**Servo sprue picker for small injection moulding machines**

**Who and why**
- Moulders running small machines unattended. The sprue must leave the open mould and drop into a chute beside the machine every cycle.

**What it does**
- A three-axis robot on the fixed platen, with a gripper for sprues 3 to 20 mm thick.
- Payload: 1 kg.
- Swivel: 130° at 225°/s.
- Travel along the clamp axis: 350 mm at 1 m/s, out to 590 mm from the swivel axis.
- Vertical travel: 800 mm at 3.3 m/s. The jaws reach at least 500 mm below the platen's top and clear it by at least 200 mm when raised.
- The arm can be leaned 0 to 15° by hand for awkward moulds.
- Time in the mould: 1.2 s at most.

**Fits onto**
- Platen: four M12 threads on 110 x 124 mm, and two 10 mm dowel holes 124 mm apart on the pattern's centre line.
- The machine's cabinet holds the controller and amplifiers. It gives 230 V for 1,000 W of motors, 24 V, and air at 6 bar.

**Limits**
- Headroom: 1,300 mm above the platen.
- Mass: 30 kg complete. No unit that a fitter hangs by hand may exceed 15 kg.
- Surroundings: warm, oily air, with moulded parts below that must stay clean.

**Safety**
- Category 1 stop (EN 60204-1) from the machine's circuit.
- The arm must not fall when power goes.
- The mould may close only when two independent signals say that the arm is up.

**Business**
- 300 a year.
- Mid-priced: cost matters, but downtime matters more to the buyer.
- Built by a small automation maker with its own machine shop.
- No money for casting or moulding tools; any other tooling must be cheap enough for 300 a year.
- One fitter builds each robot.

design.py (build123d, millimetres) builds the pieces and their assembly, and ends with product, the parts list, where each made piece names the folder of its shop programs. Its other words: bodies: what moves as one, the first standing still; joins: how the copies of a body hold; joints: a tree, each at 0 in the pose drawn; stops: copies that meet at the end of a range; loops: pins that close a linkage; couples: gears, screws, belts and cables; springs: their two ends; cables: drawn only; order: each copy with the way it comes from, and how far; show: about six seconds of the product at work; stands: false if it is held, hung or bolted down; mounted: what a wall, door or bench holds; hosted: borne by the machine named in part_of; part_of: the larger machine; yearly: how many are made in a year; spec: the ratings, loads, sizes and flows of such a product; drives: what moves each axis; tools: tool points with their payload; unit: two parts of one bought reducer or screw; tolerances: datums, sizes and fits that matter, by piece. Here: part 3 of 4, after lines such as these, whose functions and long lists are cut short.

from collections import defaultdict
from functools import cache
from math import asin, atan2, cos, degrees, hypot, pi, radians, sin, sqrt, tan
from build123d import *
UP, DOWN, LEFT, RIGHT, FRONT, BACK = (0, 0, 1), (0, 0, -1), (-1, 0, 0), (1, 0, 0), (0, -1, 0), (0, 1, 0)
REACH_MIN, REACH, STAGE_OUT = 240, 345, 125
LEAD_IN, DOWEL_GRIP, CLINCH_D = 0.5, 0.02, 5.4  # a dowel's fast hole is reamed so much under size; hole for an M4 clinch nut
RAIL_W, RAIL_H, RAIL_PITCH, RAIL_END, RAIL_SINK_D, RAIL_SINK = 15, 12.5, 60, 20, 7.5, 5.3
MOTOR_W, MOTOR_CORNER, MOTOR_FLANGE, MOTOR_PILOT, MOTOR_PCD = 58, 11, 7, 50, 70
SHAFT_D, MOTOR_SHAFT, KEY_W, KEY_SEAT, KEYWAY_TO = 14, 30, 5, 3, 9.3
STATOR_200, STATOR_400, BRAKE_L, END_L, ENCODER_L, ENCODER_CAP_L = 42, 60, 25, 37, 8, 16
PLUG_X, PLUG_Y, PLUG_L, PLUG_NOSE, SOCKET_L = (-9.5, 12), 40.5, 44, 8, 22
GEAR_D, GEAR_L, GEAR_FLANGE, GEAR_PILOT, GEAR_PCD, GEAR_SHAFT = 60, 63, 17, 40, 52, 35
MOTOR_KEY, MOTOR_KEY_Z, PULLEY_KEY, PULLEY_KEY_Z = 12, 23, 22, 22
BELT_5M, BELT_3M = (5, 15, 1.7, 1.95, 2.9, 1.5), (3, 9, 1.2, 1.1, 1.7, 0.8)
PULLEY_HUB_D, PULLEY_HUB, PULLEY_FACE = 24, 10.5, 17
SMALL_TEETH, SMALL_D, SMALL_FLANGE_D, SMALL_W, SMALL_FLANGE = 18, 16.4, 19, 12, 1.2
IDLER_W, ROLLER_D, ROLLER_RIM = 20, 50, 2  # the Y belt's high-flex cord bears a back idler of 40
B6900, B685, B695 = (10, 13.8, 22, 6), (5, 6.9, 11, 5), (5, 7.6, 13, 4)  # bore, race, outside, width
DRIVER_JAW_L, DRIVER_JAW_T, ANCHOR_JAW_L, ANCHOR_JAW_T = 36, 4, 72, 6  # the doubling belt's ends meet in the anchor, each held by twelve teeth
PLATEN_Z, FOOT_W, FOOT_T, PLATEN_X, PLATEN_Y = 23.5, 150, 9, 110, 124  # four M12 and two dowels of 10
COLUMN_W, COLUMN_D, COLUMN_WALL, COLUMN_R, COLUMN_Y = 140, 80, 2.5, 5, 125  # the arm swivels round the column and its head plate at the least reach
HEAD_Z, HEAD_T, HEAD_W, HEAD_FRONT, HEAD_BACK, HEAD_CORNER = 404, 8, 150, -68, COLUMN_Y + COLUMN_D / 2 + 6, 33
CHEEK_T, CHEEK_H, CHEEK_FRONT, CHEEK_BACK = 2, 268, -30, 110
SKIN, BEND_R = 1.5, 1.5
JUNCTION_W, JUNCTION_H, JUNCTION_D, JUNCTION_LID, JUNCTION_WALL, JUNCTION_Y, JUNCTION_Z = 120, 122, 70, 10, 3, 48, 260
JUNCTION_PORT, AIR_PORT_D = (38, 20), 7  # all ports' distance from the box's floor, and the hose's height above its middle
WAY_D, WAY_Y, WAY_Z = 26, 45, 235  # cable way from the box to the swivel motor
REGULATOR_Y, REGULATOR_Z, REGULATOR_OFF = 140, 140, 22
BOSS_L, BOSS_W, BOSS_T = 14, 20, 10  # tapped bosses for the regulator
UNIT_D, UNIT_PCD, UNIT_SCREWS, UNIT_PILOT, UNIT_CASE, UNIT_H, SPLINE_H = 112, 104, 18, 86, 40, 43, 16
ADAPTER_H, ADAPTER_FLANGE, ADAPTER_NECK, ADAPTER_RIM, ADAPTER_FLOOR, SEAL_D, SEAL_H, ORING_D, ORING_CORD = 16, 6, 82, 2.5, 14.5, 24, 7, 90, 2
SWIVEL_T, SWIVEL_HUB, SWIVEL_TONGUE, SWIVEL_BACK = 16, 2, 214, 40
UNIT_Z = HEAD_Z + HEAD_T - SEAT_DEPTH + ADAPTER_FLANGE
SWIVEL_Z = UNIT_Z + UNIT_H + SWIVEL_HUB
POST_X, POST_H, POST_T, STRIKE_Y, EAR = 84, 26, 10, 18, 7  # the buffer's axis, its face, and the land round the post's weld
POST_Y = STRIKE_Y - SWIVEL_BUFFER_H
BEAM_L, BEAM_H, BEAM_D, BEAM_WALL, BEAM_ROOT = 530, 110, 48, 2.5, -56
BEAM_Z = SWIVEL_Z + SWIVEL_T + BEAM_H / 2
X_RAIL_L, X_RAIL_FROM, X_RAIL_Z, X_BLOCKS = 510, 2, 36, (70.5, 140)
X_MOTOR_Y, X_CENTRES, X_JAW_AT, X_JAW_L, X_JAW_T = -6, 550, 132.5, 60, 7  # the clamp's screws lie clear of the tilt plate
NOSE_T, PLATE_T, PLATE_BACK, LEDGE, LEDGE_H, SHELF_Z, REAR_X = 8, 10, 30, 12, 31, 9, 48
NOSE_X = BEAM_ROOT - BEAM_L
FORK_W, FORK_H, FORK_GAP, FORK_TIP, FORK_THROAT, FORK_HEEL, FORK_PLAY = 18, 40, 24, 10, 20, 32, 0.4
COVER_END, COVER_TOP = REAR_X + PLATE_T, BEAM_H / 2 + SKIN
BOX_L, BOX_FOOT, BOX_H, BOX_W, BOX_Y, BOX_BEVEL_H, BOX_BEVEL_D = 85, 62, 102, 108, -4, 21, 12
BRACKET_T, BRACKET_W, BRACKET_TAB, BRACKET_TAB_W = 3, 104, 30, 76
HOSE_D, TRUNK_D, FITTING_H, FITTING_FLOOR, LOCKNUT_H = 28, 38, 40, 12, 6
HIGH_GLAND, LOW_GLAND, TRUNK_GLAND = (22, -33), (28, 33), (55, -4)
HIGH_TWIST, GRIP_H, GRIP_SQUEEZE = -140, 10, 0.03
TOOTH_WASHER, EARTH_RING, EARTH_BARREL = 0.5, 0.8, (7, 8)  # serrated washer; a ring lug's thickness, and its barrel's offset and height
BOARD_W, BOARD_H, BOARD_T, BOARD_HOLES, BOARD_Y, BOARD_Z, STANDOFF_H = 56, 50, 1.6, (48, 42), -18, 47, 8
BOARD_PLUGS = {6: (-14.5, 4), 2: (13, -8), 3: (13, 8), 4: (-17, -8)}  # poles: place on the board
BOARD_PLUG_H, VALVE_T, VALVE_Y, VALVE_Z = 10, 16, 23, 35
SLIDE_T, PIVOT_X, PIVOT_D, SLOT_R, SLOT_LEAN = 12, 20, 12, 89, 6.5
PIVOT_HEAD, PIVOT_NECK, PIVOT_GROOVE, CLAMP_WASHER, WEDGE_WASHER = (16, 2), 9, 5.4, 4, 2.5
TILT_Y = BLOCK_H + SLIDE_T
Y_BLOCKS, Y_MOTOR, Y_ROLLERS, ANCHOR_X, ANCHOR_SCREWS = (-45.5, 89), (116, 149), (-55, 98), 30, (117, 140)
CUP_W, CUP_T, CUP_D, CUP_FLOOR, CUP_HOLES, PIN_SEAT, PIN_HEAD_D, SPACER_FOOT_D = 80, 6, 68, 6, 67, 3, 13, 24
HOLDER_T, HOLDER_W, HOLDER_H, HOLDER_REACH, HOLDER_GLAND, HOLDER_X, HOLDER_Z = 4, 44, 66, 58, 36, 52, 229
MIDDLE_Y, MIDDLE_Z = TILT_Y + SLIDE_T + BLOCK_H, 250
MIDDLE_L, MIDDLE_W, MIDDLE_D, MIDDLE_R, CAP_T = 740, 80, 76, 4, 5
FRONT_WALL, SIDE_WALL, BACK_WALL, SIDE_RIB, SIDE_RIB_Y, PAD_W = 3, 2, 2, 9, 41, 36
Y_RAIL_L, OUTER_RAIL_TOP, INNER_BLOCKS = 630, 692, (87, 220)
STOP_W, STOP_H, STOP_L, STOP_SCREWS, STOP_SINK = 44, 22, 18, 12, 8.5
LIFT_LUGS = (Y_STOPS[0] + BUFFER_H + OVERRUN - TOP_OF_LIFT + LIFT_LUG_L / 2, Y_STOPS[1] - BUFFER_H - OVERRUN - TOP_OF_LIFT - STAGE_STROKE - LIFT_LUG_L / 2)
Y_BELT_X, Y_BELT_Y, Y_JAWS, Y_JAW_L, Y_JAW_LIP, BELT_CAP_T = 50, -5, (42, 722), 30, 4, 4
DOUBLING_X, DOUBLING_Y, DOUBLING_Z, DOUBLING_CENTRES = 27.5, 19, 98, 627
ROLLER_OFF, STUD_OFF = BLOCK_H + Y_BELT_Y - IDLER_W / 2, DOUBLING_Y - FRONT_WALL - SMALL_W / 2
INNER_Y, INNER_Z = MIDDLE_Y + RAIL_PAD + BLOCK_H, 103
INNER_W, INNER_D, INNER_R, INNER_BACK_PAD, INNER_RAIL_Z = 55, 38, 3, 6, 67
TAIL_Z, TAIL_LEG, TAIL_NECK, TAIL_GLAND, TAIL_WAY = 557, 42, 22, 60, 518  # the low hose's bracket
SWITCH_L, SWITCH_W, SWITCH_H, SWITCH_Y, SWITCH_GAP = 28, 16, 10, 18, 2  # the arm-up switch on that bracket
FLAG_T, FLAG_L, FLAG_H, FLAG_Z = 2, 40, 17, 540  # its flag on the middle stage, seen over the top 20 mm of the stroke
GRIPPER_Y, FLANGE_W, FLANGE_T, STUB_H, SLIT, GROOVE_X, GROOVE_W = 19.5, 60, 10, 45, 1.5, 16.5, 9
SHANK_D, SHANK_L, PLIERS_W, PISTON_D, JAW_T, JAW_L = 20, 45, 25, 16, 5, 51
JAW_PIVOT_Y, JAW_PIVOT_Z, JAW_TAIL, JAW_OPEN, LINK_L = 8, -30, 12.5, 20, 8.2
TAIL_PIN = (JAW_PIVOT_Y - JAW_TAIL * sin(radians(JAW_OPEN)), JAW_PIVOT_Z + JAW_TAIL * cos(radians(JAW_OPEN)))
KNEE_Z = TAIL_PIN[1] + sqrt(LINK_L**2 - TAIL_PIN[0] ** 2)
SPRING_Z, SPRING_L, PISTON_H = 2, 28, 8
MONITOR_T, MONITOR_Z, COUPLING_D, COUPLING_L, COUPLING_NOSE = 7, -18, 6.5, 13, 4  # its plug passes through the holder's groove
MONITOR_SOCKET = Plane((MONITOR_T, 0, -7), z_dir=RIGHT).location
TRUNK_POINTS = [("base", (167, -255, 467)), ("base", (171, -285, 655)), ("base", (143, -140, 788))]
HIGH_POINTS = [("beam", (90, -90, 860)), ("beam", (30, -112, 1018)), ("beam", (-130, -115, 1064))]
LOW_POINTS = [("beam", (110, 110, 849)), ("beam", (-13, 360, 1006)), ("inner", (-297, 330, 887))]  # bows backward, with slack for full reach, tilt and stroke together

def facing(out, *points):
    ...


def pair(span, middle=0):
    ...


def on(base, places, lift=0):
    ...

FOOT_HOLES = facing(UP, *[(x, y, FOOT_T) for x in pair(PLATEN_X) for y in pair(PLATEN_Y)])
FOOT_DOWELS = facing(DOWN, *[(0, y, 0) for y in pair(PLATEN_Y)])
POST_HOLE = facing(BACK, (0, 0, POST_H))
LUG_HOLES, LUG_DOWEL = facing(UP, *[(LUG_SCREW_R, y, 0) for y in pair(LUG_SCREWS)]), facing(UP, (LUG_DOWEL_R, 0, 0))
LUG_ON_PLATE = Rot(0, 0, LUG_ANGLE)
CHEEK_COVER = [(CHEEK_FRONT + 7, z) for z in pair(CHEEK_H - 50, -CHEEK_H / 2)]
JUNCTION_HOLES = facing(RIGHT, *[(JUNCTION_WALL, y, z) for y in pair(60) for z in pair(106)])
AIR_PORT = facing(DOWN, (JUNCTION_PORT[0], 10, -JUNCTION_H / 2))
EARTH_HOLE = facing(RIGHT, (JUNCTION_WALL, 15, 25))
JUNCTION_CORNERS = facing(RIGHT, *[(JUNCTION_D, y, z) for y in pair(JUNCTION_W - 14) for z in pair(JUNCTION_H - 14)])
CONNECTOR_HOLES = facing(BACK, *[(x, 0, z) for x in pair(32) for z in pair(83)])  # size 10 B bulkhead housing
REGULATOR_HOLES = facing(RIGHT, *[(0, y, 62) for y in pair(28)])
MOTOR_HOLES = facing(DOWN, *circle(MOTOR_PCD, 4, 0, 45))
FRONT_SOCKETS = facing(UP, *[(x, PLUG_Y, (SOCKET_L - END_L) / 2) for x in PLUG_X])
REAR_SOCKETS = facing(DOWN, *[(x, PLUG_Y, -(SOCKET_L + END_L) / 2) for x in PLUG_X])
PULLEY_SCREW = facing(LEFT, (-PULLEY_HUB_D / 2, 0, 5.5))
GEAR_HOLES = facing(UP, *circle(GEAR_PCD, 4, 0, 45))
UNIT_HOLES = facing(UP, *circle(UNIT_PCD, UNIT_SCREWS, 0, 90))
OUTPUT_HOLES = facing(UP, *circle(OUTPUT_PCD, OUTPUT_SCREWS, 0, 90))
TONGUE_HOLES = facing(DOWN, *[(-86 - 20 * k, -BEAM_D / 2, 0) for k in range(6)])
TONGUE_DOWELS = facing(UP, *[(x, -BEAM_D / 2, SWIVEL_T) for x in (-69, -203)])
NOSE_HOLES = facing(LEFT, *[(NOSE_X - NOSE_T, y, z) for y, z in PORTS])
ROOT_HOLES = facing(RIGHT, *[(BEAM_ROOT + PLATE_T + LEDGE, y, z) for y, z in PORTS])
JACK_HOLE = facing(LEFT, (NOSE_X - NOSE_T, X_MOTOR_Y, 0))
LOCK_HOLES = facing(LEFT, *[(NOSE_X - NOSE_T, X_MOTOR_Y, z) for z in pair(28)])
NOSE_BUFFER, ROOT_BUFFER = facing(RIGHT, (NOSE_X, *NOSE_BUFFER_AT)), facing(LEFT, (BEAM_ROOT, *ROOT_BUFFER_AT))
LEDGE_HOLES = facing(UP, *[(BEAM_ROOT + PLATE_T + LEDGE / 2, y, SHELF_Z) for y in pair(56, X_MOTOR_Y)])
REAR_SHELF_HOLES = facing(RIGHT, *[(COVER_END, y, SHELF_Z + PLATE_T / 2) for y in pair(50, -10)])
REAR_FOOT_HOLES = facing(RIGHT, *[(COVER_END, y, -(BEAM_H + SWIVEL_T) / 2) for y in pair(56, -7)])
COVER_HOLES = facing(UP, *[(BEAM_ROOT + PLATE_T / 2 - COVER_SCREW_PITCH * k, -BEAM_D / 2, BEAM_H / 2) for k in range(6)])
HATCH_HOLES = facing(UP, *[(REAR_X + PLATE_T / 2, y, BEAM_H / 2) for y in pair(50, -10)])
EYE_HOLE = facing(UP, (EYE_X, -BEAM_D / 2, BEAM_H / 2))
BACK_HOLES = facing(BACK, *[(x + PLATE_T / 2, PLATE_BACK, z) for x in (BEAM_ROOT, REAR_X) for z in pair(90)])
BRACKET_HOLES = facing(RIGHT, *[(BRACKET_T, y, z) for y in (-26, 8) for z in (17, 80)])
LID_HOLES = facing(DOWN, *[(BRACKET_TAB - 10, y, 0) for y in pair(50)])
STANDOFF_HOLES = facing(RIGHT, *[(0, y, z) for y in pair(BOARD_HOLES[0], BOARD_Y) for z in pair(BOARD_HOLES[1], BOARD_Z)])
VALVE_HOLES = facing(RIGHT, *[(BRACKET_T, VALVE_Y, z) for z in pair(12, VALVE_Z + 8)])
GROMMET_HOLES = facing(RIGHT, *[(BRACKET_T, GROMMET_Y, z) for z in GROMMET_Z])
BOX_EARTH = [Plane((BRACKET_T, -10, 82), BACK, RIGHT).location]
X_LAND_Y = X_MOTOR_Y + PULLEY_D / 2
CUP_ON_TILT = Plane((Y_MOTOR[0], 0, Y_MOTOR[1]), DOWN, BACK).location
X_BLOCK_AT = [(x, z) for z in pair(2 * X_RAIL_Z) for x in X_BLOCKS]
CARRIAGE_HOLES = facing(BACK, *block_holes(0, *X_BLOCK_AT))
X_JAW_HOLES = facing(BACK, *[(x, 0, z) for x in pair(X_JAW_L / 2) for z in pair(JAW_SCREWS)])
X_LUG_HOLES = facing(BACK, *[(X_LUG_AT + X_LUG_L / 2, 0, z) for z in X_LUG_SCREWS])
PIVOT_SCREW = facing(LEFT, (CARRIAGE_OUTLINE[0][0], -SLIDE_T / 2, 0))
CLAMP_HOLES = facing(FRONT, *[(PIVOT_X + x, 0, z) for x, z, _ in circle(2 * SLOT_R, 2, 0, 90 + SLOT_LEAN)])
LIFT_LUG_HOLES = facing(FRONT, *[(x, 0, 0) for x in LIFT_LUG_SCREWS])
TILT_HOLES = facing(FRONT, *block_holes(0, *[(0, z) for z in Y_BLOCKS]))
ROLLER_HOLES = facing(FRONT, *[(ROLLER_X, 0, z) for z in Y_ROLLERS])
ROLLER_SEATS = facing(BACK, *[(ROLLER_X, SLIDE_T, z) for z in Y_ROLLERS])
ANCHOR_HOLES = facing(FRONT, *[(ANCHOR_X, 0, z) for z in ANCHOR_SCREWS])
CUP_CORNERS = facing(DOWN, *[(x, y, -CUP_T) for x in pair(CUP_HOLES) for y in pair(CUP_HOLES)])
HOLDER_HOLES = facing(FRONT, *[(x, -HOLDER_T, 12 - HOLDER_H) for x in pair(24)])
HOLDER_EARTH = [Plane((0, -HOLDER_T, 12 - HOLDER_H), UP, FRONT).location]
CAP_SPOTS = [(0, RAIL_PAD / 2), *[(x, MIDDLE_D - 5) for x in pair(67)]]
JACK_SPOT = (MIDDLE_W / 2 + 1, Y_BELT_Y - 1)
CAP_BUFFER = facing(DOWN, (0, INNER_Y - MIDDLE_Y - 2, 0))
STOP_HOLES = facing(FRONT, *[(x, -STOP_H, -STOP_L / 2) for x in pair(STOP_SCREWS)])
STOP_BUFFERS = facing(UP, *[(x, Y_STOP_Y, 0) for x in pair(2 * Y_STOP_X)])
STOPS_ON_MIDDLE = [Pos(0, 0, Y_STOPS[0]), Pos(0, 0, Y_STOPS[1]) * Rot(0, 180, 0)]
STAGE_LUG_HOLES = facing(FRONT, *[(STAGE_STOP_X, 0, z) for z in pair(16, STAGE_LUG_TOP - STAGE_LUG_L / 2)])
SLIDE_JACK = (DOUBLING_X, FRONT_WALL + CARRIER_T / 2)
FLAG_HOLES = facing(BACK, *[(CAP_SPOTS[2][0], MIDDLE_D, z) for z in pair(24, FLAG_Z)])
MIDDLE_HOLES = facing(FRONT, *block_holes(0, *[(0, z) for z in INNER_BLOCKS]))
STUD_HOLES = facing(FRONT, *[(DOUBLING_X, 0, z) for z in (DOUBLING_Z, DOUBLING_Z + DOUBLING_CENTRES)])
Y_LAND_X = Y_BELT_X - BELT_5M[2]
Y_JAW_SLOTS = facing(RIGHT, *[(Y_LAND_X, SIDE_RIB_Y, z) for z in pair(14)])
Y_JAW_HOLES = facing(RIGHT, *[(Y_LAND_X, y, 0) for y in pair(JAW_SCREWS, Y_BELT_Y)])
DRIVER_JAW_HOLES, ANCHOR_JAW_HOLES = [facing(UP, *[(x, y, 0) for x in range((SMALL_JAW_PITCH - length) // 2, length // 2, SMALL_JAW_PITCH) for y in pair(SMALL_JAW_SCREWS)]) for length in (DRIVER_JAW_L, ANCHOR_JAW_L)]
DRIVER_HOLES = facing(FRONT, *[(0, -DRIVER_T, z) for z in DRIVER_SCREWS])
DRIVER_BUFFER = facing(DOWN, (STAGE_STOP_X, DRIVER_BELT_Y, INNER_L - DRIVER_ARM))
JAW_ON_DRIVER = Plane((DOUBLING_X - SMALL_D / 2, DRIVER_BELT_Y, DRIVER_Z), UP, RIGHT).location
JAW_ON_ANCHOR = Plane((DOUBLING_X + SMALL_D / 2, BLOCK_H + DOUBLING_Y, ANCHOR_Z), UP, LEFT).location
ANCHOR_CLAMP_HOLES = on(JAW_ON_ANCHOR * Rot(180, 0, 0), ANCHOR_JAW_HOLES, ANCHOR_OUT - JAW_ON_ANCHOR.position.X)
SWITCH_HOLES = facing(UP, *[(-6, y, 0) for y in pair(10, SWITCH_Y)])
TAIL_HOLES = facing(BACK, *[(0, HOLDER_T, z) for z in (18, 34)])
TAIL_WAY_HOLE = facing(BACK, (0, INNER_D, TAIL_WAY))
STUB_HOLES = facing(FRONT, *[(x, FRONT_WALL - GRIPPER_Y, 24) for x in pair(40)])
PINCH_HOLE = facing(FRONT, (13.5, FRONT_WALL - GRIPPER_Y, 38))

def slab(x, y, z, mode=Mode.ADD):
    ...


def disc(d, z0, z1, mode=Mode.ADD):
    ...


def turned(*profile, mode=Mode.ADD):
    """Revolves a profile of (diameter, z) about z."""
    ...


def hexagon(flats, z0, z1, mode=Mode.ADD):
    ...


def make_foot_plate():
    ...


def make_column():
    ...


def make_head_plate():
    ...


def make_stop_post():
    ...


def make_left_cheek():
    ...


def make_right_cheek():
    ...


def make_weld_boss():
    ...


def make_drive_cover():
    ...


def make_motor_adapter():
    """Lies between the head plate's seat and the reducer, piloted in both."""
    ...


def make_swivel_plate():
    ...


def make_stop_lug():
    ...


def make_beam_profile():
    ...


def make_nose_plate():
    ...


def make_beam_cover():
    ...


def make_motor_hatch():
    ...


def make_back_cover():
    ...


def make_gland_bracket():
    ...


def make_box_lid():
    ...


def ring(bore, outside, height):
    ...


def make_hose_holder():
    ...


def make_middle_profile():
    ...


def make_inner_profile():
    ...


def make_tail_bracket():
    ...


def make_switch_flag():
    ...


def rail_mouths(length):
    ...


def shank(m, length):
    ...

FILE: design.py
@cache
def make_set_screw(m, length):
    with BuildPart() as part:
        turned(*shank(m, length), (0, 0))
        hexagon(m / 2, -m / 2, 0, Mode.SUBTRACT)
    return part.part


@cache
def make_nut(m, flats, height):
    with BuildPart() as part:
        hexagon(flats, 0, height)
        turned((m, 0), (flats, 0), (1.12 * flats, 0.5), (1.12 * flats, height - 0.5), (flats, height), (m, height), mode=Mode.INTERSECT)
    return part.part


@cache
def make_washer(bore, outside, thickness):
    return ring(bore, outside, thickness)


@cache
def make_dowel(d, length):
    with BuildPart() as part:
        disc(d, 0, length)
        chamfer(part.edges().filter_by(GeomType.CIRCLE), d / 10)
    return part.part


@cache
def make_e_clip():
    with BuildPart() as part:
        disc(9, 0, 0.7)
        disc(4, 0, 0.7, Mode.SUBTRACT)
        slab((0, 5), pair(3.3), (0, 0.7), Mode.SUBTRACT)
    return part.part


@cache
def make_clinch_nut():
    with BuildPart() as part:
        turned((4, -0.9), (CLINCH_D, -0.9), (CLINCH_D, 0), (7.9, 0), (7.9, 2), (4, 2))
    return part.part


@cache
def make_ring_lug():
    reach, height = EARTH_BARREL
    with BuildPart() as part:
        disc(8, 0, EARTH_RING)
        slab((0, reach), pair(4), (0, EARTH_RING))
        with Locations((reach, 0, 0)):
            disc(4, 0, height)
        disc(4.3, 0, EARTH_RING, Mode.SUBTRACT)
    return part.part


@cache
def make_standoff():
    return ring(3, 4.2, STANDOFF_H)


def make_eye_bolt():
    with BuildPart() as part:  # DIN 580 M10
        turned(*shank(10, 17), (25, 0), (25, 3), (14, 9), (0, 9))
        with Locations((0, 0, 23.5)):
            Torus(17.5, 5, rotation=(90, 0, 0))
    return part.part


# ---- Where each copy stands, and the body that it moves with

AT, BODIES = defaultdict(list), defaultdict(list)


def fit(body, piece, *places):
    """Enters copies of a piece, and gives their names."""
    names = [f"{piece}-{len(AT[piece]) + k + 1}" for k in range(len(places))]
    AT[piece] += places
    BODIES[body] += names
    return names


def frame(origin, x, z):
    return Plane(origin, x_dir=x, z_dir=z).location


def put(copies, way, travel=60):
    return {"put": copies, "from": way, "travel": travel}


def place_of(copy):
    piece, number = copy.rsplit("-", 1)
    return AT[piece][int(number) - 1]


def drive_in(copies, travel=35):
    """The step for screws, pins and caps, which come along their own axis."""
    return put(copies, [round(v, 4) for v in Plane(place_of(copies[0])).z_dir], travel)


def group(name, steps, way, travel=80):
    return [{"group": name, "steps": steps}, put([f"@{name}"], way, travel)]


def fit_motor(axis, body, at, stator, sockets, brake=0):
    """A servomotor: the unit's parts, its key, its four screws and its two plugs."""
    end = at * Pos(0, 0, -stator - brake)
    unit = fit(body, f"{axis} stator", at) + fit(f"{axis} rotor", f"{axis} rotor", at) + (fit(body, f"{axis} brake", at * Pos(0, 0, -stator)) if brake else [])
    unit += fit(body, f"{axis} motor end", end) + fit(body, f"{axis} encoder", end * Pos(0, 0, -END_L)) + fit(body, f"{axis} encoder cap", end * Pos(0, 0, -END_L - ENCODER_L))
    key = fit(f"{axis} rotor", "Motor key", at * Pos(SHAFT_D / 2 - KEY_SEAT, 0, MOTOR_KEY_Z))
    plugs = fit(body, "Power plug", end * sockets[0]) + fit(body, "Encoder plug", end * sockets[1])
    return unit, key, fit(body, "Cap screw M5x16", *on(at, MOTOR_HOLES, MOTOR_FLANGE)), plugs


def fit_gearhead(axis, body, at, pulley_at):
    """A gearhead: the unit's parts, its key, its pulley and its set screw."""
    output = f"{axis} pulley"
    unit = fit(body, f"{axis} gear housing", at) + fit(f"{axis} rotor", f"{axis} sun shaft", at) + fit(output, f"{axis} planet carrier", at)
    key = fit(output, "Pulley key", at * Pos(SHAFT_D / 2 - KEY_SEAT, 0, PULLEY_KEY_Z))
    return unit, key, fit(output, "Drive pulley", pulley_at), fit(output, "Set screw M4x5", *on(pulley_at, PULLEY_SCREW, (SHAFT_D - PULLEY_HUB_D) / 2 + 5))


def fit_wheel(body, carrier, piece, at, name, bearing, width):
    """An idler with two bearings, and the steps that build it."""
    wheel, axis = fit(body, piece, at), Plane(at).z_dir
    steps = [{"put": wheel}]
    for z, way in ((0, -axis), (width - bearing[3], axis)):
        rings = fit(body, f"Bearing {name} outer", at * Pos(0, 0, z)) + fit(carrier, f"Bearing {name} inner", at * Pos(0, 0, z))
        JOINS.append([rings[0], wheel[0], "press"])
        steps.append(put(rings, [round(v) for v in way], 15))
    if bearing == B6900:
        steps.insert(-1, drive_in(fit(carrier, "Bearing sleeve", at * Pos(0, 0, bearing[3])), 20))
    return steps


def fit_rail(body, piece, at, length, short=()):
    """A rail with its screws and caps, and the steps that fit it. short: the holes that have a ball block behind them."""
    rail, mouths = fit(body, piece, at), on(at, rail_mouths(length))
    caps = fit(body, "Rail cap", *mouths)
    JOINS.extend([cap, rail[0], "press"] for cap in caps)
    screws = [fit(body, f"Cap screw M4x{12 if k in short else 14}", mouth * Pos(0, 0, -RAIL_SINK))[0] for k, mouth in enumerate(mouths)]
    return [drive_in(rail), drive_in(screws), drive_in(caps)]


def pressed(copies, host):
    JOINS.extend([copy, host, "press"] for copy in copies)
    return copies


def fit_grip(body, piece, fitting, turn=Rot()):
    """The step for the insert that holds the leads fast in a hose fitting."""
    at = place_of(fitting)
    grip = pressed(fit(body, piece, at * Pos(0, 0, FITTING_FLOOR - GRIP_H / 2) * turn), fitting)
    return put(grip, [round(v) for v in Plane(at).z_dir], 45)


def fit_earth(body, at):
    """An earth wire's lug, on a serrated washer that bites through the coat, and the steps that fit it."""
    washer, lug = fit(body, "Serrated washer", at), fit(body, "Ring lug", at * Pos(0, 0, TOOTH_WASHER))
    return lug[0], [drive_in(washer, 15), drive_in(lug, 15), drive_in(fit(body, "Earth screw", at * Pos(0, 0, TOOTH_WASHER + EARTH_RING)), 20)]


FOOT_AT, HEAD_AT, UNIT_AT = Pos(0, COLUMN_Y, PLATEN_Z), Pos(0, 0, HEAD_Z), Pos(0, 0, UNIT_Z)
ADAPTER_AT = UNIT_AT * Pos(0, 0, -ADAPTER_H)
POST_PLACES = [HEAD_AT * Pos(x, POST_Y, HEAD_T) for x in pair(2 * POST_X)]
JUNCTION_AT = Pos(COLUMN_W / 2 + CHEEK_T, JUNCTION_Y, JUNCTION_Z)
CONNECTOR_AT = JUNCTION_AT * Pos(JUNCTION_PORT[0], JUNCTION_W / 2, 0)
TRUNK_FOOT_AT = JUNCTION_AT * frame((JUNCTION_PORT[0], -JUNCTION_W / 2, JUNCTION_PORT[1]), RIGHT, FRONT)
REGULATOR_AT = Pos(COLUMN_W / 2 + BOSS_T, REGULATOR_Y, REGULATOR_Z)
SWIVEL_AT, BEAM_AT = Pos(0, 0, SWIVEL_Z), Pos(0, 0, BEAM_Z)
LUG_AT = SWIVEL_AT * LUG_ON_PLATE
FORK_AT = BEAM_AT * Pos(-X_CENTRES, X_MOTOR_Y, 0)
X_GEAR_AT = BEAM_AT * frame((0, X_MOTOR_Y, SHELF_Z + PLATE_T), LEFT, DOWN)
BOX_AT = BEAM_AT * Pos(COVER_END, BOX_Y, COVER_TOP - BOX_H)
BOARD_AT = BOX_AT * frame((STANDOFF_H, BOARD_Y, BOARD_Z), BACK, RIGHT)
VALVE_AT = BOX_AT * Pos(BRACKET_T, VALVE_Y, VALVE_Z)
HIGH_AT, LOW_AT, TRUNK_AT = [BOX_AT * Pos(*gland, BOX_H) for gland in (HIGH_GLAND, LOW_GLAND, TRUNK_GLAND)]
TILT_AT = Pos(-REACH, TILT_Y, BEAM_Z)
X_JAW_PLACE = Pos(X_JAW_AT - REACH, X_LAND_Y, BEAM_Z)
CUP_AT = TILT_AT * CUP_ON_TILT
Y_GEAR_AT = CUP_AT * Pos(0, 0, SLIDE_T - CUP_FLOOR)
HOLDER_AT = TILT_AT * Pos(HOLDER_X, 0, HOLDER_Z)
HIGH_END_AT = HOLDER_AT * Pos(0, -HOLDER_GLAND, 0)
MIDDLE_AT, INNER_AT = Pos(-REACH, MIDDLE_Y, MIDDLE_Z), Pos(-REACH, INNER_Y, INNER_Z)
CAP_AT, TAIL_AT = MIDDLE_AT * Pos(0, 0, MIDDLE_L), INNER_AT * Pos(0, INNER_D, TAIL_Z)
PLATE_BACK_AT = TILT_AT * Pos(0, SLIDE_T, 0)
LOW_END_AT = TAIL_AT * Pos(0, TAIL_GLAND, 0)
STUB_AT = INNER_AT * Pos(0, GRIPPER_Y, 0)
PLIERS_AT = STUB_AT * Pos(0, 0, -FLANGE_T)
MONITOR_AT = PLIERS_AT * Pos(PLIERS_W / 2, 0, MONITOR_Z)
COUPLING_AT = MONITOR_AT * MONITOR_SOCKET
PULLEY_MID = PULLEY_HUB + PULLEY_FACE / 2

# MAG fillet welds in the pedestal
JOINS = [["Column-1", f"{piece}-1", "weld"] for piece in ("Foot plate", "Head plate", "Left cheek", "Right cheek")]
JOINS += [["Head plate-1", f"{side} cheek-1", "weld"] for side in ("Left", "Right")] + [["Gripper holder-1", "Pliers body-1", "clamp"]]

# Pedestal and swivel drive
b_motor, b_key, b_screws, b_plugs = fit_motor("B", "base", ADAPTER_AT, STATOR_400, REAR_SOCKETS)
adapter_steps = [
    {"put": fit("base", "Motor adapter", ADAPTER_AT)},
    drive_in(pressed(fit("base", "Shaft seal", ADAPTER_AT * Pos(0, 0, ADAPTER_FLOOR - SEAL_H)), "Motor adapter-1")),
    drive_in(fit("base", "O-ring", ADAPTER_AT * Pos(0, 0, ADAPTER_H - 0.375 * ORING_CORD))),
    put(b_motor, DOWN), drive_in(b_screws), put(b_key, RIGHT, 10),
    drive_in(fit("B rotor", "Wave generator", UNIT_AT)),
    drive_in(fit("B rotor", "Cap screw M5x12", ADAPTER_AT * Pos(0, 0, MOTOR_SHAFT + 3))),
]


def fit_cheek(piece, x, inward, holes):
    """A cheek with the clinch nuts that are pressed in from its inner side before welding."""
    nuts = fit("base", "Clinch nut", *on(HEAD_AT, facing(inward, *[(-inward[0] * COLUMN_W / 2, y, z) for y, z in holes])))
    return group(piece, [{"put": fit("base", piece, HEAD_AT * Pos(x, 0, 0))}, drive_in(pressed(nuts, f"{piece}-1"))], [-v for v in inward])


junction_nuts = [(p.position.Y, p.position.Z - HEAD_Z) for p in on(JUNCTION_AT, JUNCTION_HOLES + EARTH_HOLE)]
posts = fit("base", "Stop post", *POST_PLACES)
regulator_bosses = fit("base", "Weld boss", *on(REGULATOR_AT, [frame(p.position, BACK, RIGHT) for p in REGULATOR_HOLES], -BOSS_T / 2))
JOINS += [[post, "Head plate-1", "weld"] for post in posts] + [[boss, "Column-1", "weld"] for boss in regulator_bosses]
base_lug, base_earth_steps = fit_earth("base", JUNCTION_AT * EARTH_HOLE[0])
base_steps = [
    {"put": fit("base", "Foot plate", FOOT_AT)},
    put(fit("base", "Column", FOOT_AT * Pos(0, 0, FOOT_T)), UP),
    put(fit("base", "Head plate", HEAD_AT), UP),
    *fit_cheek("Left cheek", -COLUMN_W / 2 - CHEEK_T, RIGHT, CHEEK_COVER),
    *fit_cheek("Right cheek", COLUMN_W / 2, LEFT, CHEEK_COVER + junction_nuts),
    put(posts, UP), put(regulator_bosses, RIGHT),
    drive_in(pressed(fit("base", "Column plug", HEAD_AT * Pos(0, COLUMN_Y, HEAD_T)), "Head plate-1")),
    put(pressed(fit("base", "Dowel 10x24", *on(FOOT_AT, FOOT_DOWELS, -FOOT_T)), "Foot plate-1"), DOWN),
    drive_in(fit("base", "Washer M12", *on(FOOT_AT, FOOT_HOLES))),
    drive_in(fit("base", "Cap screw M12x35", *on(FOOT_AT, FOOT_HOLES, 2.5)), 45),
    {"group": "swivel motor", "steps": adapter_steps},
    {"put": ["@swivel motor"], "path": [[0, 0, 30], [0, -10.5, 0], [0, 0, 130]]},  # off centre while the motor's sockets pass the bore
    put(fit("base", "Circular spline", UNIT_AT) + fit("base", "Crossed roller outer", UNIT_AT) + fit("beam", "Crossed roller inner", UNIT_AT) + fit("beam", "Flexspline", UNIT_AT), UP),
    drive_in(fit("base", "Cap screw M4x55", *on(UNIT_AT, UNIT_HOLES, UNIT_CASE)), 60),
    drive_in(fit("base", "Swivel buffer", *[at * POST_HOLE[0] for at in POST_PLACES]), 15),
    {"put": b_plugs, "path": [[0, 0, -60], [0, -150, 0]]},  # from the front, under the motor
    put(fit("base", "Junction box", JUNCTION_AT), RIGHT),
    drive_in(fit("base", "Button screw M4x8", *on(JUNCTION_AT, JUNCTION_HOLES))),
    drive_in(fit("base", "Pedestal grommet", frame((COLUMN_W / 2 + CHEEK_T + JUNCTION_WALL, WAY_Y, WAY_Z), UP, RIGHT)), 15),
    drive_in(fit("base", "Air grommet", *on(JUNCTION_AT, AIR_PORT)), 15),
    *base_earth_steps,
    put(fit("base", "Base connector", CONNECTOR_AT), BACK),
    drive_in(fit("base", "Button screw M4x12", *on(CONNECTOR_AT, CONNECTOR_HOLES, 4))),
    put(fit("base", "Nut M4", *on(CONNECTOR_AT, CONNECTOR_HOLES, -JUNCTION_WALL - 3.2)), FRONT, 8),
    drive_in(fit("base", "Hose fitting M40", TRUNK_FOOT_AT)),
    put(fit("base", "Locknut M40", TRUNK_FOOT_AT * Pos(0, 0, -JUNCTION_WALL - LOCKNUT_H)), BACK, 15),
    fit_grip("base", "Trunk cable grip", "Hose fitting M40-1", Rot(180, 0, 0)),
    put(fit("base", "Filter regulator", REGULATOR_AT * Pos(REGULATOR_OFF, 0, 0)), RIGHT),
    drive_in(fit("base", "Button screw M4x8", *on(REGULATOR_AT, REGULATOR_HOLES, 2))),
]

# Beam with the demoulding axis
x_gear, x_key, x_pulley, x_set_screw = fit_gearhead("X", "beam", X_GEAR_AT, BEAM_AT * frame((0, X_MOTOR_Y, -PULLEY_MID), LEFT, UP))
x_motor, x_motor_key, x_screws, x_plugs = fit_motor("X", "beam", X_GEAR_AT * Pos(0, 0, -GEAR_L), STATOR_200, FRONT_SOCKETS)
x_blocks = fit("carriage", "Ball block", *[BEAM_AT * frame((x - REACH, 0, z), LEFT, BACK) for x, z in X_BLOCK_AT])
nose_buffer, root_buffer = fit("beam", "Buffer", *on(BEAM_AT, NOSE_BUFFER + ROOT_BUFFER))
fork_steps = [
    {"put": fit("beam", "Idler fork", FORK_AT)},
    *group("X idler", fit_wheel("X idler", "beam", "X idler", FORK_AT * Pos(0, 0, -IDLER_W / 2), "6900", B6900, IDLER_W), RIGHT),
    put(fit("beam", "Fork spacer", FORK_AT * Pos(0, 0, -FORK_GAP / 2), FORK_AT * Pos(0, 0, IDLER_W / 2)), RIGHT),
    drive_in(fit("beam", "Dowel 10x40", FORK_AT * Pos(0, 0, -FORK_H / 2)), 50),  # a push fit; the beam's window shuts it in
]

profile_steps = [
    {"put": fit("beam", "Beam profile", BEAM_AT)},
    *[step for z in pair(2 * X_RAIL_Z) for step in fit_rail("beam", "X rail", BEAM_AT * frame((BEAM_ROOT - X_RAIL_FROM, 0, z), LEFT, BACK), X_RAIL_L)],
    put(x_blocks, LEFT, 450),
    *group("tensioner", fork_steps, LEFT),
    *group("nose", [{"put": fit("beam", "Nose plate", BEAM_AT)}, drive_in([nose_buffer])], LEFT),
    drive_in(fit("beam", "Cap screw M6x16", *on(BEAM_AT, NOSE_HOLES, -4.5))),
    drive_in(fit("beam", "Cap screw M5x20", *on(BEAM_AT, JACK_HOLE))),
    drive_in(fit("beam", "Set screw M5x16", *on(BEAM_AT, LOCK_HOLES, 16 + NOSE_X - NOSE_T + X_CENTRES + FORK_HEEL))),
    drive_in(fit("beam", "Thin nut M5", *on(BEAM_AT, LOCK_HOLES))),
    *group("root", [{"put": fit("beam", "Root plate", BEAM_AT)}, drive_in([root_buffer])], RIGHT),
    drive_in(fit("beam", "Cap screw M6x16", *on(BEAM_AT, ROOT_HOLES, -LEDGE - 6.5)), 45),
    put(fit("beam", "Swivel plate", SWIVEL_AT), DOWN),
    put(pressed(fit("beam", "Dowel 6x20", *on(SWIVEL_AT, TONGUE_DOWELS, -12)), "Swivel plate-1"), DOWN),
    drive_in(fit("beam", "Cap screw M8x20", *on(SWIVEL_AT, TONGUE_HOLES, -8))),
    put(pressed(fit("beam", "Dowel 10x24", *on(LUG_AT, LUG_DOWEL, -12)), "Swivel plate-1"), DOWN),
    put(fit("beam", "Stop lug", LUG_AT), DOWN),
    drive_in(fit("beam", "Cap screw M8x25", *on(LUG_AT, LUG_HOLES, SWIVEL_T - 8))),
]
x_drive_steps = [
    {"put": fit("beam", "Gear shelf", BEAM_AT)}, put(x_gear, UP),
    drive_in(fit("beam", "Cap screw M5x12", *on(X_GEAR_AT, GEAR_HOLES, PLATE_T - 5.2))),
    put(x_key, LEFT, 10), put(x_pulley, DOWN), drive_in(x_set_screw, 15),
    *group("X motor", [{"put": x_motor}, put(x_motor_key, LEFT, 10)], UP), drive_in(x_screws), drive_in(x_plugs, 15),
]
bracket_steps = [
    {"put": fit("beam", "Gland bracket", BOX_AT)},
    put(pressed(fit("beam", "Standoff", *on(BOX_AT, STANDOFF_HOLES)), "Gland bracket-1"), LEFT, 15),
    put(pressed(fit("beam", "Clinch nut", *[BOX_AT * Pos(0, 0, SKIN + BRACKET_T) * Pos(p.position) for p in LID_HOLES]), "Gland bracket-1"), UP, 8),
    drive_in(fit("beam", "Bracket grommet", *on(BOX_AT, GROMMET_HOLES)), 15),
]
board_plugs = [fit("beam", f"Board plug {poles}", BOARD_AT * Pos(*spot, BOARD_T))[0] for poles, spot in BOARD_PLUGS.items()]
JOINS += [[plug, "Distributor board-1", "solder"] for plug in board_plugs]
box_lug, box_earth_steps = fit_earth("beam", BOX_AT * BOX_EARTH[0])
carriage_steps = [
    {"put": fit("carriage", "Carriage plate", TILT_AT)},
    put(fit("carriage", "X lug", TILT_AT * Pos(0, -SLIDE_T, 0)), FRONT),
    drive_in(fit("carriage", "Cap screw M5x16", *on(TILT_AT, X_LUG_HOLES, -5.2))),
]
beam_steps = [
    *group("beam", profile_steps, UP),
    drive_in(fit("beam", "Cap screw M8x20", *on(SWIVEL_AT, OUTPUT_HOLES, SWIVEL_T - 8))),
    *group("X drive", x_drive_steps, UP, 100),
    drive_in(fit("beam", "Cap screw M5x20", *on(BEAM_AT, LEDGE_HOLES, PLATE_T))),
    put(fit("beam", "Rear plate", BEAM_AT), RIGHT),
    drive_in(fit("beam", "Cap screw M5x16", *on(BEAM_AT, REAR_SHELF_HOLES, -5.5)) + fit("beam", "Cap screw M6x16", *on(BEAM_AT, REAR_FOOT_HOLES, -6.5))),
    {"put": fit("beam", "X belt", BEAM_AT * Pos(-X_CENTRES, X_MOTOR_Y, -BELT_5M[1] / 2)), "in_place": "threaded"},
    {"put": fit("carriage", "X belt jaw", X_JAW_PLACE), "path": [[0, -2.2, 0], [100, 0, 0]]},
    put(fit("carriage", "X belt block", X_JAW_PLACE), BACK),
    *group("carriage", carriage_steps, BACK),
    drive_in(fit("carriage", "Cap screw M4x12", *on(TILT_AT, CARRIAGE_HOLES, -5)) + fit("carriage", "Cap screw M4x25", *on(TILT_AT * Pos(X_JAW_AT, 0, 0), X_JAW_HOLES, -8))),
    put(fit("beam", "Back cover", BEAM_AT), BACK),
    drive_in(fit("beam", "Button screw M4x8", *on(BEAM_AT, BACK_HOLES, SKIN))),
    put(fit("beam", "Beam cover", BEAM_AT), FRONT, 100),
    put(fit("beam", "Motor hatch", BEAM_AT), FRONT, 100),
    drive_in(fit("beam", "Button screw M4x8", *on(BEAM_AT, COVER_HOLES + HATCH_HOLES, SKIN)) + fit("beam", "Eye bolt", *on(BEAM_AT, EYE_HOLE, SKIN))),
    *group("gland bracket", bracket_steps, RIGHT),
    drive_in(fit("beam", "Button screw M5x10", *on(BOX_AT, BRACKET_HOLES))),
    *box_earth_steps,
    *group("board", [{"put": fit("beam", "Distributor board", BOARD_AT)}, drive_in(board_plugs)], RIGHT),
    drive_in(fit("beam", "Button screw M3x6", *on(BOX_AT, STANDOFF_HOLES, STANDOFF_H + BOARD_T))),
    put(fit("beam", "Valve", VALVE_AT), RIGHT),
    drive_in(fit("beam", "Cap screw M3x25", *on(BOX_AT, VALVE_HOLES, VALVE_T))),
    drive_in(fit("beam", "Hose fitting M25", HIGH_AT, LOW_AT) + fit("beam", "Hose fitting M40", TRUNK_AT)),
    put(fit("beam", "Locknut M25", *[at * Pos(0, 0, -BRACKET_T - LOCKNUT_H) * Rot(0, 0, 30) for at in (HIGH_AT, LOW_AT)]) + fit("beam", "Locknut M40", TRUNK_AT * Pos(0, 0, -BRACKET_T - LOCKNUT_H)), DOWN, 9.5),
    fit_grip("beam", "Trunk cable grip", "Hose fitting M40-2"),
    fit_grip("beam", "Motor cable grip", "Hose fitting M25-1", Rot(0, 0, HIGH_TWIST)),
    fit_grip("beam", "Gripper cable grip", "Hose fitting M25-2"),
]

# Telescope
pliers = fit("inner", "Pliers body", PLIERS_AT) + fit("piston", "Pliers piston", PLIERS_AT) + fit("inner", "Pliers spring", PLIERS_AT * Pos(0, 0, SPRING_Z))
pliers += fit("inner", "Pliers monitor", MONITOR_AT)
for side, turn in (("rear", Rot(0, 0, 0)), ("front", Rot(0, 0, 180))):
    pliers += fit(f"{side} jaw", "Pliers jaw", PLIERS_AT * turn * Pos(0, JAW_PIVOT_Y, JAW_PIVOT_Z) * Rot(JAW_OPEN, 0, 0))
    pliers += fit(f"{side} link", "Pliers link", PLIERS_AT * turn * Pos(0, 0, KNEE_Z) * Rot(degrees(atan2(TAIL_PIN[1] - KNEE_Z, TAIL_PIN[0])), 0, 0))
inner_blocks = fit("middle", "Ball block", *[frame((-REACH, INNER_Y, MIDDLE_Z + z), UP, FRONT) for z in INNER_BLOCKS])
outer_blocks = fit("tilt", "Ball block", *[frame((-REACH, MIDDLE_Y, BEAM_Z + z), UP, FRONT) for z in Y_BLOCKS])
driver_buffer, cap_buffer = fit("inner", "Buffer", *on(INNER_AT, DRIVER_BUFFER)), fit("middle", "Buffer", *on(CAP_AT, CAP_BUFFER))
STOP_PLACES = on(MIDDLE_AT, STOPS_ON_MIDDLE)
lift_buffers = [fit("middle", "Buffer", *on(at, STOP_BUFFERS)) for at in STOP_PLACES]
DRIVER_JAW_AT, ANCHOR_JAW_AT = INNER_AT * JAW_ON_DRIVER, PLATE_BACK_AT * JAW_ON_ANCHOR
Y_JAW_PLACES = [MIDDLE_AT * Pos(0, 0, z) for z in Y_JAWS]


def fit_doubling_idler(name, piece, hole, wheel, size, bearing):
    """An idler of the doubling belt on its stud and carrier."""
    x, _, z = hole.position
    stud_at = MIDDLE_AT * frame((x, FRONT_WALL, z), RIGHT, BACK)
    wheel_at = MIDDLE_AT * frame((x, DOUBLING_Y, z), RIGHT, FRONT) * Pos(0, 0, -SMALL_W / 2)
    return group(name, [{"put": fit("middle", piece, MIDDLE_AT * Pos(x, FRONT_WALL, z))}, drive_in(pressed(fit("middle", "Idler stud", stud_at), f"{piece}-1")),
                        *group(f"{name} wheel", fit_wheel(name, "middle", wheel, wheel_at, size, bearing, SMALL_W), BACK, 20),
                        put(fit("middle", "E-clip", stud_at * Pos(0, 0, STUD_OFF + SMALL_W + 0.12)), LEFT, 12)], FRONT, 40)


# The doubling belt is laid round its idlers and clamped on the bench. It slides into the middle profile with the inner stage, the anchor running down the side slot.
inner_steps = [
    {"put": fit("inner", "Inner profile", INNER_AT)},
    drive_in(fit("inner", "Arm grommet", *on(INNER_AT, TAIL_WAY_HOLE)), 15),
    *fit_rail("inner", "Y rail", INNER_AT * frame((0, 0, INNER_RAIL_Z), UP, FRONT), Y_RAIL_L),
    put(inner_blocks, UP, 600),
    *group("belt driver", [{"put": fit("inner", "Belt driver", INNER_AT)}, drive_in(driver_buffer)], FRONT),
    drive_in(fit("inner", "Cap screw M5x20", *on(INNER_AT, DRIVER_HOLES, -9.5))),
    *fit_doubling_idler("lower doubling idler", "Tension slide", STUD_HOLES[0], "Doubling idler", "685", B685),
    *fit_doubling_idler("upper doubling idler", "Idler carrier", STUD_HOLES[1], "Upper doubling idler", "695", B695),
    {"put": fit("middle", "Doubling belt", MIDDLE_AT * frame((DOUBLING_X, DOUBLING_Y - BELT_3M[1] / 2, DOUBLING_Z), UP, BACK)), "in_place": "wound"},
    {"put": fit("inner", "Doubling jaw", DRIVER_JAW_AT), "path": [[3, 0, 0], [0, -40, 0]]},
    drive_in(fit("inner", "Button screw M3x10", *on(DRIVER_JAW_AT, DRIVER_JAW_HOLES, DRIVER_JAW_T))),
    {"put": fit("tilt", "Anchor jaw", ANCHOR_JAW_AT), "path": [[-3, 0, 0], [0, -40, 0]]},
    put(fit("tilt", "Belt anchor", PLATE_BACK_AT), RIGHT),
    drive_in(fit("tilt", "Button screw M3x16", *on(PLATE_BACK_AT, ANCHOR_CLAMP_HOLES))),
]
tail_steps = [
    {"put": fit("inner", "Tail bracket", TAIL_AT)},
    put(fit("inner", "Arm-up switch", TAIL_AT), UP),
    drive_in(fit("inner", "Button screw M3x16", *on(TAIL_AT, SWITCH_HOLES, SWITCH_H))),
]
gripper_steps = [
    {"put": fit("inner", "Gripper holder", STUB_AT)}, put(pliers, DOWN, 70),
    drive_in(fit("inner", "Cap screw M4x20", *on(STUB_AT, PINCH_HOLE, -7))),
    drive_in(fit("inner", "Push-in fitting", PLIERS_AT * Pos(0, 0, SHANK_L + 13))),
    drive_in(fit("inner", "Monitor coupling", COUPLING_AT), 15),
]
telescope_steps = [
    {"put": fit("middle", "Middle profile", MIDDLE_AT)},
    put(fit("middle", "Stage lug", MIDDLE_AT * Pos(0, FRONT_WALL, 0)), DOWN, 300),
    drive_in(fit("middle", "Button screw M5x12", *on(MIDDLE_AT, STAGE_LUG_HOLES))),
    *group("inner stage", inner_steps, UP, 900),
    drive_in(fit("middle", "Button screw M4x12", *on(MIDDLE_AT, MIDDLE_HOLES))),
    drive_in(fit("middle", "Wide washer", *on(MIDDLE_AT, STUD_HOLES[:1])) + fit("middle", "Washer M4", *on(MIDDLE_AT, STUD_HOLES[1:]))),
    drive_in(fit("middle", "Stud screw", *[MIDDLE_AT * hole * Pos(0, 0, washer) for hole, washer in zip(STUD_HOLES, (1, 0.8))])),
    *fit_rail("middle", "Y rail", MIDDLE_AT * frame((0, 0, OUTER_RAIL_TOP), DOWN, FRONT), Y_RAIL_L, (8, 10)),
    put(outer_blocks, UP, 600),
    *[step for end, at, buffers in zip(("lower", "upper"), STOP_PLACES, lift_buffers) for step in group(f"{end} stop", [{"put": fit("middle", "Stop block", at)}, drive_in(buffers)], FRONT)],
    drive_in(fit("middle", "Bright screw M6x20", *[p for at in STOP_PLACES for p in on(at, STOP_HOLES, -STOP_SINK)])),
    *group("top cap", [{"put": fit("middle", "Top cap", CAP_AT)}, drive_in(cap_buffer)], UP),
    drive_in(fit("middle", "Cap screw M4x12", *[CAP_AT * Pos(x, y, CAP_T) for x, y in CAP_SPOTS])),
    put(fit("middle", "End frame", MIDDLE_AT), DOWN, 170),
    drive_in(fit("middle", "Button screw M4x12", *on(MIDDLE_AT, facing(DOWN, *[(x, y, -CAP_T) for x, y in CAP_SPOTS])))),
    drive_in(fit("middle", "Cap screw M4x40", *on(MIDDLE_AT, facing(DOWN, (*SLIDE_JACK, -CAP_T)))), 45),  # tensions the doubling belt to 120 N
    put(fit("middle", "Switch flag", MIDDLE_AT), BACK),
    drive_in(fit("middle", "Button screw M4x10", *on(MIDDLE_AT, FLAG_HOLES, FLAG_T))),
    *group("tail", tail_steps, BACK),
    drive_in(fit("inner", "Button screw M4x10", *on(TAIL_AT, TAIL_HOLES))),
    drive_in(fit("inner", "Hose fitting M25", LOW_END_AT)),
    put(fit("inner", "Locknut M25", LOW_END_AT * Pos(0, 0, -HOLDER_T - LOCKNUT_H)), DOWN, 15),
    fit_grip("inner", "Gripper cable grip", "Hose fitting M25-3"),
    *group("gripper", gripper_steps, DOWN),
    drive_in(fit("inner", "Button screw M4x10", *on(STUB_AT, STUB_HOLES, FRONT_WALL))),
]

# Tilt plate with the vertical drive
y_gear, y_key, y_pulley, y_set_screw = fit_gearhead("Y", "tilt", Y_GEAR_AT, CUP_AT * Pos(0, 0, MIDDLE_Y + Y_BELT_Y - TILT_Y - PULLEY_MID))
y_motor, y_motor_key, y_screws, y_plugs = fit_motor("Y", "tilt", Y_GEAR_AT * Pos(0, 0, -GEAR_L), STATOR_400, FRONT_SOCKETS, BRAKE_L)
y_drive_steps = [
    {"put": fit("tilt", "Gearhead cup", CUP_AT)}, put(y_gear, FRONT),
    drive_in(fit("tilt", "Cap screw M5x16", *on(Y_GEAR_AT, GEAR_HOLES, CUP_FLOOR))),
    put(y_key, DOWN, 10), put(y_pulley, BACK), drive_in(y_set_screw, 15),
]
plate_steps = [
    {"put": fit("tilt", "Tilt plate", TILT_AT)},
    put(pressed(fit("tilt", "Pivot pin", *on(TILT_AT, facing(FRONT, (PIVOT_X, 0, 0)))), "Tilt plate-1"), BACK),
    put(fit("tilt", "Lift lug", *[PLATE_BACK_AT * Pos(0, 0, z) for z in LIFT_LUGS]), BACK),
    drive_in(fit("tilt", "Bright screw M6x16", *[p for z in LIFT_LUGS for p in on(TILT_AT * Pos(0, 0, z), LIFT_LUG_HOLES, -6.5)])),
]
holder_lug, holder_earth_steps = fit_earth("tilt", HOLDER_AT * HOLDER_EARTH[0])
roller_steps = []
for name, pin_at in zip(("lower roller", "upper roller"), on(TILT_AT, ROLLER_SEATS)):
    roller_steps += [drive_in(fit("tilt", "Roller spacer", pin_at)), *group(name, fit_wheel(name, "tilt", "Belt roller", pin_at * Pos(0, 0, ROLLER_OFF), "6900", B6900, IDLER_W), BACK),
                     drive_in(fit("tilt", "Roller pin", pin_at), 45)]
unit_steps = [
    *telescope_steps,
    *group("tilt plate", plate_steps, FRONT),
    drive_in(fit("tilt", "Cap screw M4x12", *on(TILT_AT, TILT_HOLES, -5))),
    *roller_steps,
    drive_in(fit("tilt", "Cap screw M5x16", *on(TILT_AT, ANCHOR_HOLES, -5.2)) + fit("tilt", "Cap screw M5x12", *on(TILT_AT, ROLLER_HOLES, -5.2))),
    *group("Y drive", y_drive_steps, FRONT),
    drive_in(fit("tilt", "Cap screw M5x16", *on(CUP_AT, CUP_CORNERS)), 25),
    *group("Y motor", [{"put": y_motor}, put(y_motor_key, DOWN, 10)], FRONT), drive_in(y_screws), drive_in(y_plugs, 15),
    put(fit("middle", "Y belt jaw", *Y_JAW_PLACES), RIGHT),
    drive_in(fit("middle", "Cap screw M5x16", *[p for z in Y_JAWS for p in on(MIDDLE_AT * Pos(0, 0, z), Y_JAW_SLOTS)])),
    {"put": fit("middle", "Y belt run", MIDDLE_AT * frame((Y_LAND_X, Y_BELT_Y + BELT_5M[1] / 2, Y_JAWS[0] - Y_JAW_L / 2), RIGHT, FRONT))
     + fit("tilt", "Y belt bight", frame((-REACH, MIDDLE_Y + Y_BELT_Y + BELT_5M[1] / 2, BEAM_Z), RIGHT, FRONT)), "in_place": "threaded"},
    drive_in(fit("middle", "Y belt cap", *[at * frame((Y_LAND_X, Y_BELT_Y, 0), UP, RIGHT) for at in Y_JAW_PLACES])),
    drive_in(fit("middle", "Button screw M4x12", *[p for at in Y_JAW_PLACES for p in on(at, Y_JAW_HOLES, BELT_5M[2] + BELT_CAP_T)])),
    drive_in(fit("middle", "Cap screw M5x20", CAP_AT * Pos(*JACK_SPOT, CAP_T))),
    drive_in(fit("middle", "Cap screw M5x45", *on(MIDDLE_AT, facing(DOWN, (*JACK_SPOT, -CAP_T)))), 50),
    put(fit("tilt", "Hose holder", HOLDER_AT), UP),
    drive_in(fit("tilt", "Cap screw M5x12", *on(HOLDER_AT, HOLDER_HOLES))),
    *holder_earth_steps,
    drive_in(fit("tilt", "Hose fitting M25", HIGH_END_AT)),
    put(fit("tilt", "Locknut M25", HIGH_END_AT * Pos(0, 0, -HOLDER_T - LOCKNUT_H)), DOWN, 15),
    fit_grip("tilt", "Motor cable grip", "Hose fitting M25-4"),
]
clamp_screws = fit("tilt", "Cap screw M8x30", *on(TILT_AT, CLAMP_HOLES, SLIDE_T + CLAMP_WASHER + WEDGE_WASHER))
clamp_steps = [
    drive_in(fit("carriage", "Set screw M5x16", *on(TILT_AT, PIVOT_SCREW, 16 + PIVOT_NECK / 2 + 0.3 - PIVOT_X + PIVOT_SCREW[0].position.X))),
    drive_in(fit("tilt", "Clamp washer", *on(TILT_AT, CLAMP_HOLES, SLIDE_T)), 15),
    drive_in(fit("tilt", "Wedge washer", *on(TILT_AT, CLAMP_HOLES, SLIDE_T + CLAMP_WASHER)), 15),
    drive_in(clamp_screws),
]

# These lids go on once the cables are pulled in and plugged
cover_half = COLUMN_W / 2 + CHEEK_T + SKIN
lid_steps = [
    put(fit("beam", "Box lid", BOX_AT), RIGHT, 100),
    drive_in(fit("beam", "Serrated washer", *on(BOX_AT, LID_HOLES)), 15),
    drive_in(fit("beam", "Button screw M4x8", *on(BOX_AT, LID_HOLES, TOOTH_WASHER)), 15),
    put(fit("base", "Junction lid", JUNCTION_AT), RIGHT),
    drive_in(fit("base", "Cap screw M4x14", *on(JUNCTION_AT, JUNCTION_CORNERS, JUNCTION_LID - 4))),
    put(fit("base", "Drive cover", HEAD_AT), FRONT),
    *[drive_in(fit("base", "Button screw M4x8", *on(HEAD_AT, facing(way, *[(way[0] * cover_half, y, z) for y, z in CHEEK_COVER])))) for way in (LEFT, RIGHT)],
]
# The earth screws have serrated washers and the tilt's clamp screws wedge-lock washers; all other screws and nuts take medium-strength thread locker.
ORDER = [*base_steps, *beam_steps, *group("vertical unit", unit_steps, BACK, 260), *clamp_steps, *lid_steps]


# ---- Hoses, cables and air tubes: each point is [body, place, direction]

def spot(at, x=0, y=0, z=0):
    return [round(v, 3) for v in (at * Pos(x, y, z)).position]


def via(body, at, offset, way):
    return [body, [round(v, 3) for v in at.position + Vector(offset)], [round(v, 3) for v in Vector(way).normalized()]]


def arch(start, points, end):
    """A hose from fitting to fitting through free points, its direction at each taken from its neighbours."""
    places = [Vector(p[1]) for p in (start[-1], *points, end[0])]
    ways = [(b - a).normalized() + (c - b).normalized() for a, b, c in zip(places, places[1:], places[2:])]
    return [*start, *[via(body, Pos(), place, way) for (body, place), way in zip(points, ways)], *end]


def leaving(body, at):
    axis = Plane(at).z_dir
    return [via(body, at, axis * z, axis) for z in (FITTING_FLOOR, FITTING_H)]


def entering(body, at):
    axis = Plane(at).z_dir
    return [via(body, at, axis * z, -axis) for z in (FITTING_H, FITTING_FLOOR)]


def inside(hose, first, last):
    """A lead in a hose: its offset from the hose's middle goes over from first to last."""
    return [via(body, Pos(*place), Vector(first) + (Vector(last) - Vector(first)) * min(max((k - 1) / (len(hose) - 3), 0), 1), way) for k, (body, place, way) in enumerate(hose)]


def plug_end(body, plug):
    axis = Plane(place_of(plug)).z_dir
    return via(body, place_of(plug), axis * PLUG_L, -axis)


def lug_end(body, lug):
    return via(body, place_of(lug) * Pos(EARTH_BARREL[0], 0, EARTH_BARREL[1]), (0, 0, 0), -Plane(place_of(lug)).z_dir)


def pin(x, z):
    return via("base", CONNECTOR_AT, (x, -10, z), FRONT)


def board_end(poles, way):
    return via("beam", BOARD_AT * Pos(*BOARD_PLUGS[poles], BOARD_T + BOARD_PLUG_H), (0, 0, 0), way)


TRUNK = arch(leaving("base", TRUNK_FOOT_AT), TRUNK_POINTS, entering("beam", TRUNK_AT))
HIGH_HOSE = arch(leaving("beam", HIGH_AT), HIGH_POINTS, entering("tilt", HIGH_END_AT))
LOW_HOSE = arch(leaving("beam", LOW_AT), LOW_POINTS, entering("inner", LOW_END_AT))


def trunk_lead(x, y):
    """From the junction box through the swivel loop into the connection box, at (x, y) in the hose."""
    return [via("base", TRUNK_FOOT_AT, (x, 14, -y), FRONT), *inside(TRUNK, (x, 0, -y), (x, y, 0)), via("beam", TRUNK_AT, (x, y, -12), DOWN)]


def b_cable(plug, x, y, z):
    way = Pos(COLUMN_W / 2, WAY_Y + y, WAY_Z)
    return [pin(x, z), via("base", way, (8, 0, 0), LEFT), via("base", way, (-15, 0, 0), LEFT), plug_end("base", plug)]


def x_cable(plug, grommet, x, y):
    hole, top = BOX_AT * grommet, place_of(plug)
    return [pin(x, 8 - y), *trunk_lead(x, y), via("beam", hole, (14, 0, 0), LEFT), via("beam", hole, (-12, 0, 0), LEFT), via("beam", top, (0, 7, -80), UP), plug_end("beam", plug)]


def to_the_tilt_plate(trunk, high):
    """From the base connector through the swivel loop, across the connection box and through the high hose."""
    (x, y, _), (u, v, _) = trunk, high
    across, box = Vector(u, v, 0).rotate(Axis.Z, HIGH_TWIST), Pos((TRUNK_AT.position + Vector(x, y, 0) + HIGH_AT.position) / 2)
    return [pin(x, 8 - y), *trunk_lead(x, y), via("beam", box, across / 2 + Vector(0, 0, -35), HIGH_AT.position - box.position), via("beam", HIGH_AT, across + Vector(0, 0, -12), UP),
            *inside(HIGH_HOSE, across, (u, v, 0)), via("tilt", HIGH_END_AT, (u, v, -30), DOWN)]


def y_cable(plug, trunk, high):
    return [*to_the_tilt_plate(trunk, high), via("tilt", place_of(plug), (-12, PLUG_L + 32, -6), (0.4, -1, 0)), plug_end("tilt", plug)]


def to_the_inner_stage(x, y, _):
    """From the connection box through the low hose."""
    return [via("beam", LOW_AT, (x, y, -12), UP), *inside(LOW_HOSE, (x, y, 0), (x, y, 0)), via("inner", LOW_END_AT, (x, y, -12), DOWN)]


def down_the_arm(lead):
    """On down inside the inner stage, in a meander that lets the pliers be drawn out until their air fitting is free."""
    x = lead[0]
    return [*to_the_inner_stage(*lead), via("inner", INNER_AT, (x, INNER_D + 30, TAIL_WAY), FRONT), via("inner", INNER_AT, (x, INNER_D - 4, TAIL_WAY), FRONT), via("inner", STUB_AT, (x, 0, TAIL_WAY - 15), DOWN),
            *[via("inner", STUB_AT, (14 * (-1) ** (k + 1), 2.5 * x, z), DOWN) for k, z in enumerate(range(TAIL_WAY - 65, 120, -45))]]


def cable(d, finish, through):
    return {"d": d, "finish": finish, "through": through}


if __name__ == "__main__":
    assembly = Compound(children=[
        *[at * make_foot_plate() for at in AT["Foot plate"]],  # Foot plate
        *[at * make_column() for at in AT["Column"]],  # Column
        *[at * make_head_plate() for at in AT["Head plate"]],  # Head plate
        *[at * make_left_cheek() for at in AT["Left cheek"]],  # Left cheek
        *[at * make_right_cheek() for at in AT["Right cheek"]],  # Right cheek
        *[at * make_weld_boss() for at in AT["Weld boss"]],  # Weld boss
        *[at * make_stop_post() for at in AT["Stop post"]],  # Stop post
        *[at * make_drive_cover() for at in AT["Drive cover"]],  # Drive cover
        *[at * make_beam_cover() for at in AT["Beam cover"]],  # Beam cover
        *[at * make_motor_hatch() for at in AT["Motor hatch"]],  # Motor hatch
        *[at * make_back_cover() for at in AT["Back cover"]],  # Back cover
        *[at * make_box_lid() for at in AT["Box lid"]],  # Box lid
        *[at * make_gland_bracket() for at in AT["Gland bracket"]],  # Gland bracket
        *[at * make_hose_holder() for at in AT["Hose holder"]],  # Hose holder
        *[at * make_tail_bracket() for at in AT["Tail bracket"]],  # Tail bracket
        *[at * make_switch_flag() for at in AT["Switch flag"]],  # Switch flag
        *[at * make_beam_profile() for at in AT["Beam profile"]],  # Beam profile
        *[at * make_middle_profile() for at in AT["Middle profile"]],  # Middle profile
        *[at * make_inner_profile() for at in AT["Inner profile"]],  # Inner profile
        *[at * make_motor_adapter() for at in AT["Motor adapter"]],  # Motor adapter
        *[at * make_swivel_plate() for at in AT["Swivel plate"]],  # Swivel plate

        *[at * make_stop_lug() for at in AT["Stop lug"]],  # Stop lug
        *[at * make_nose_plate() for at in AT["Nose plate"]],  # Nose plate
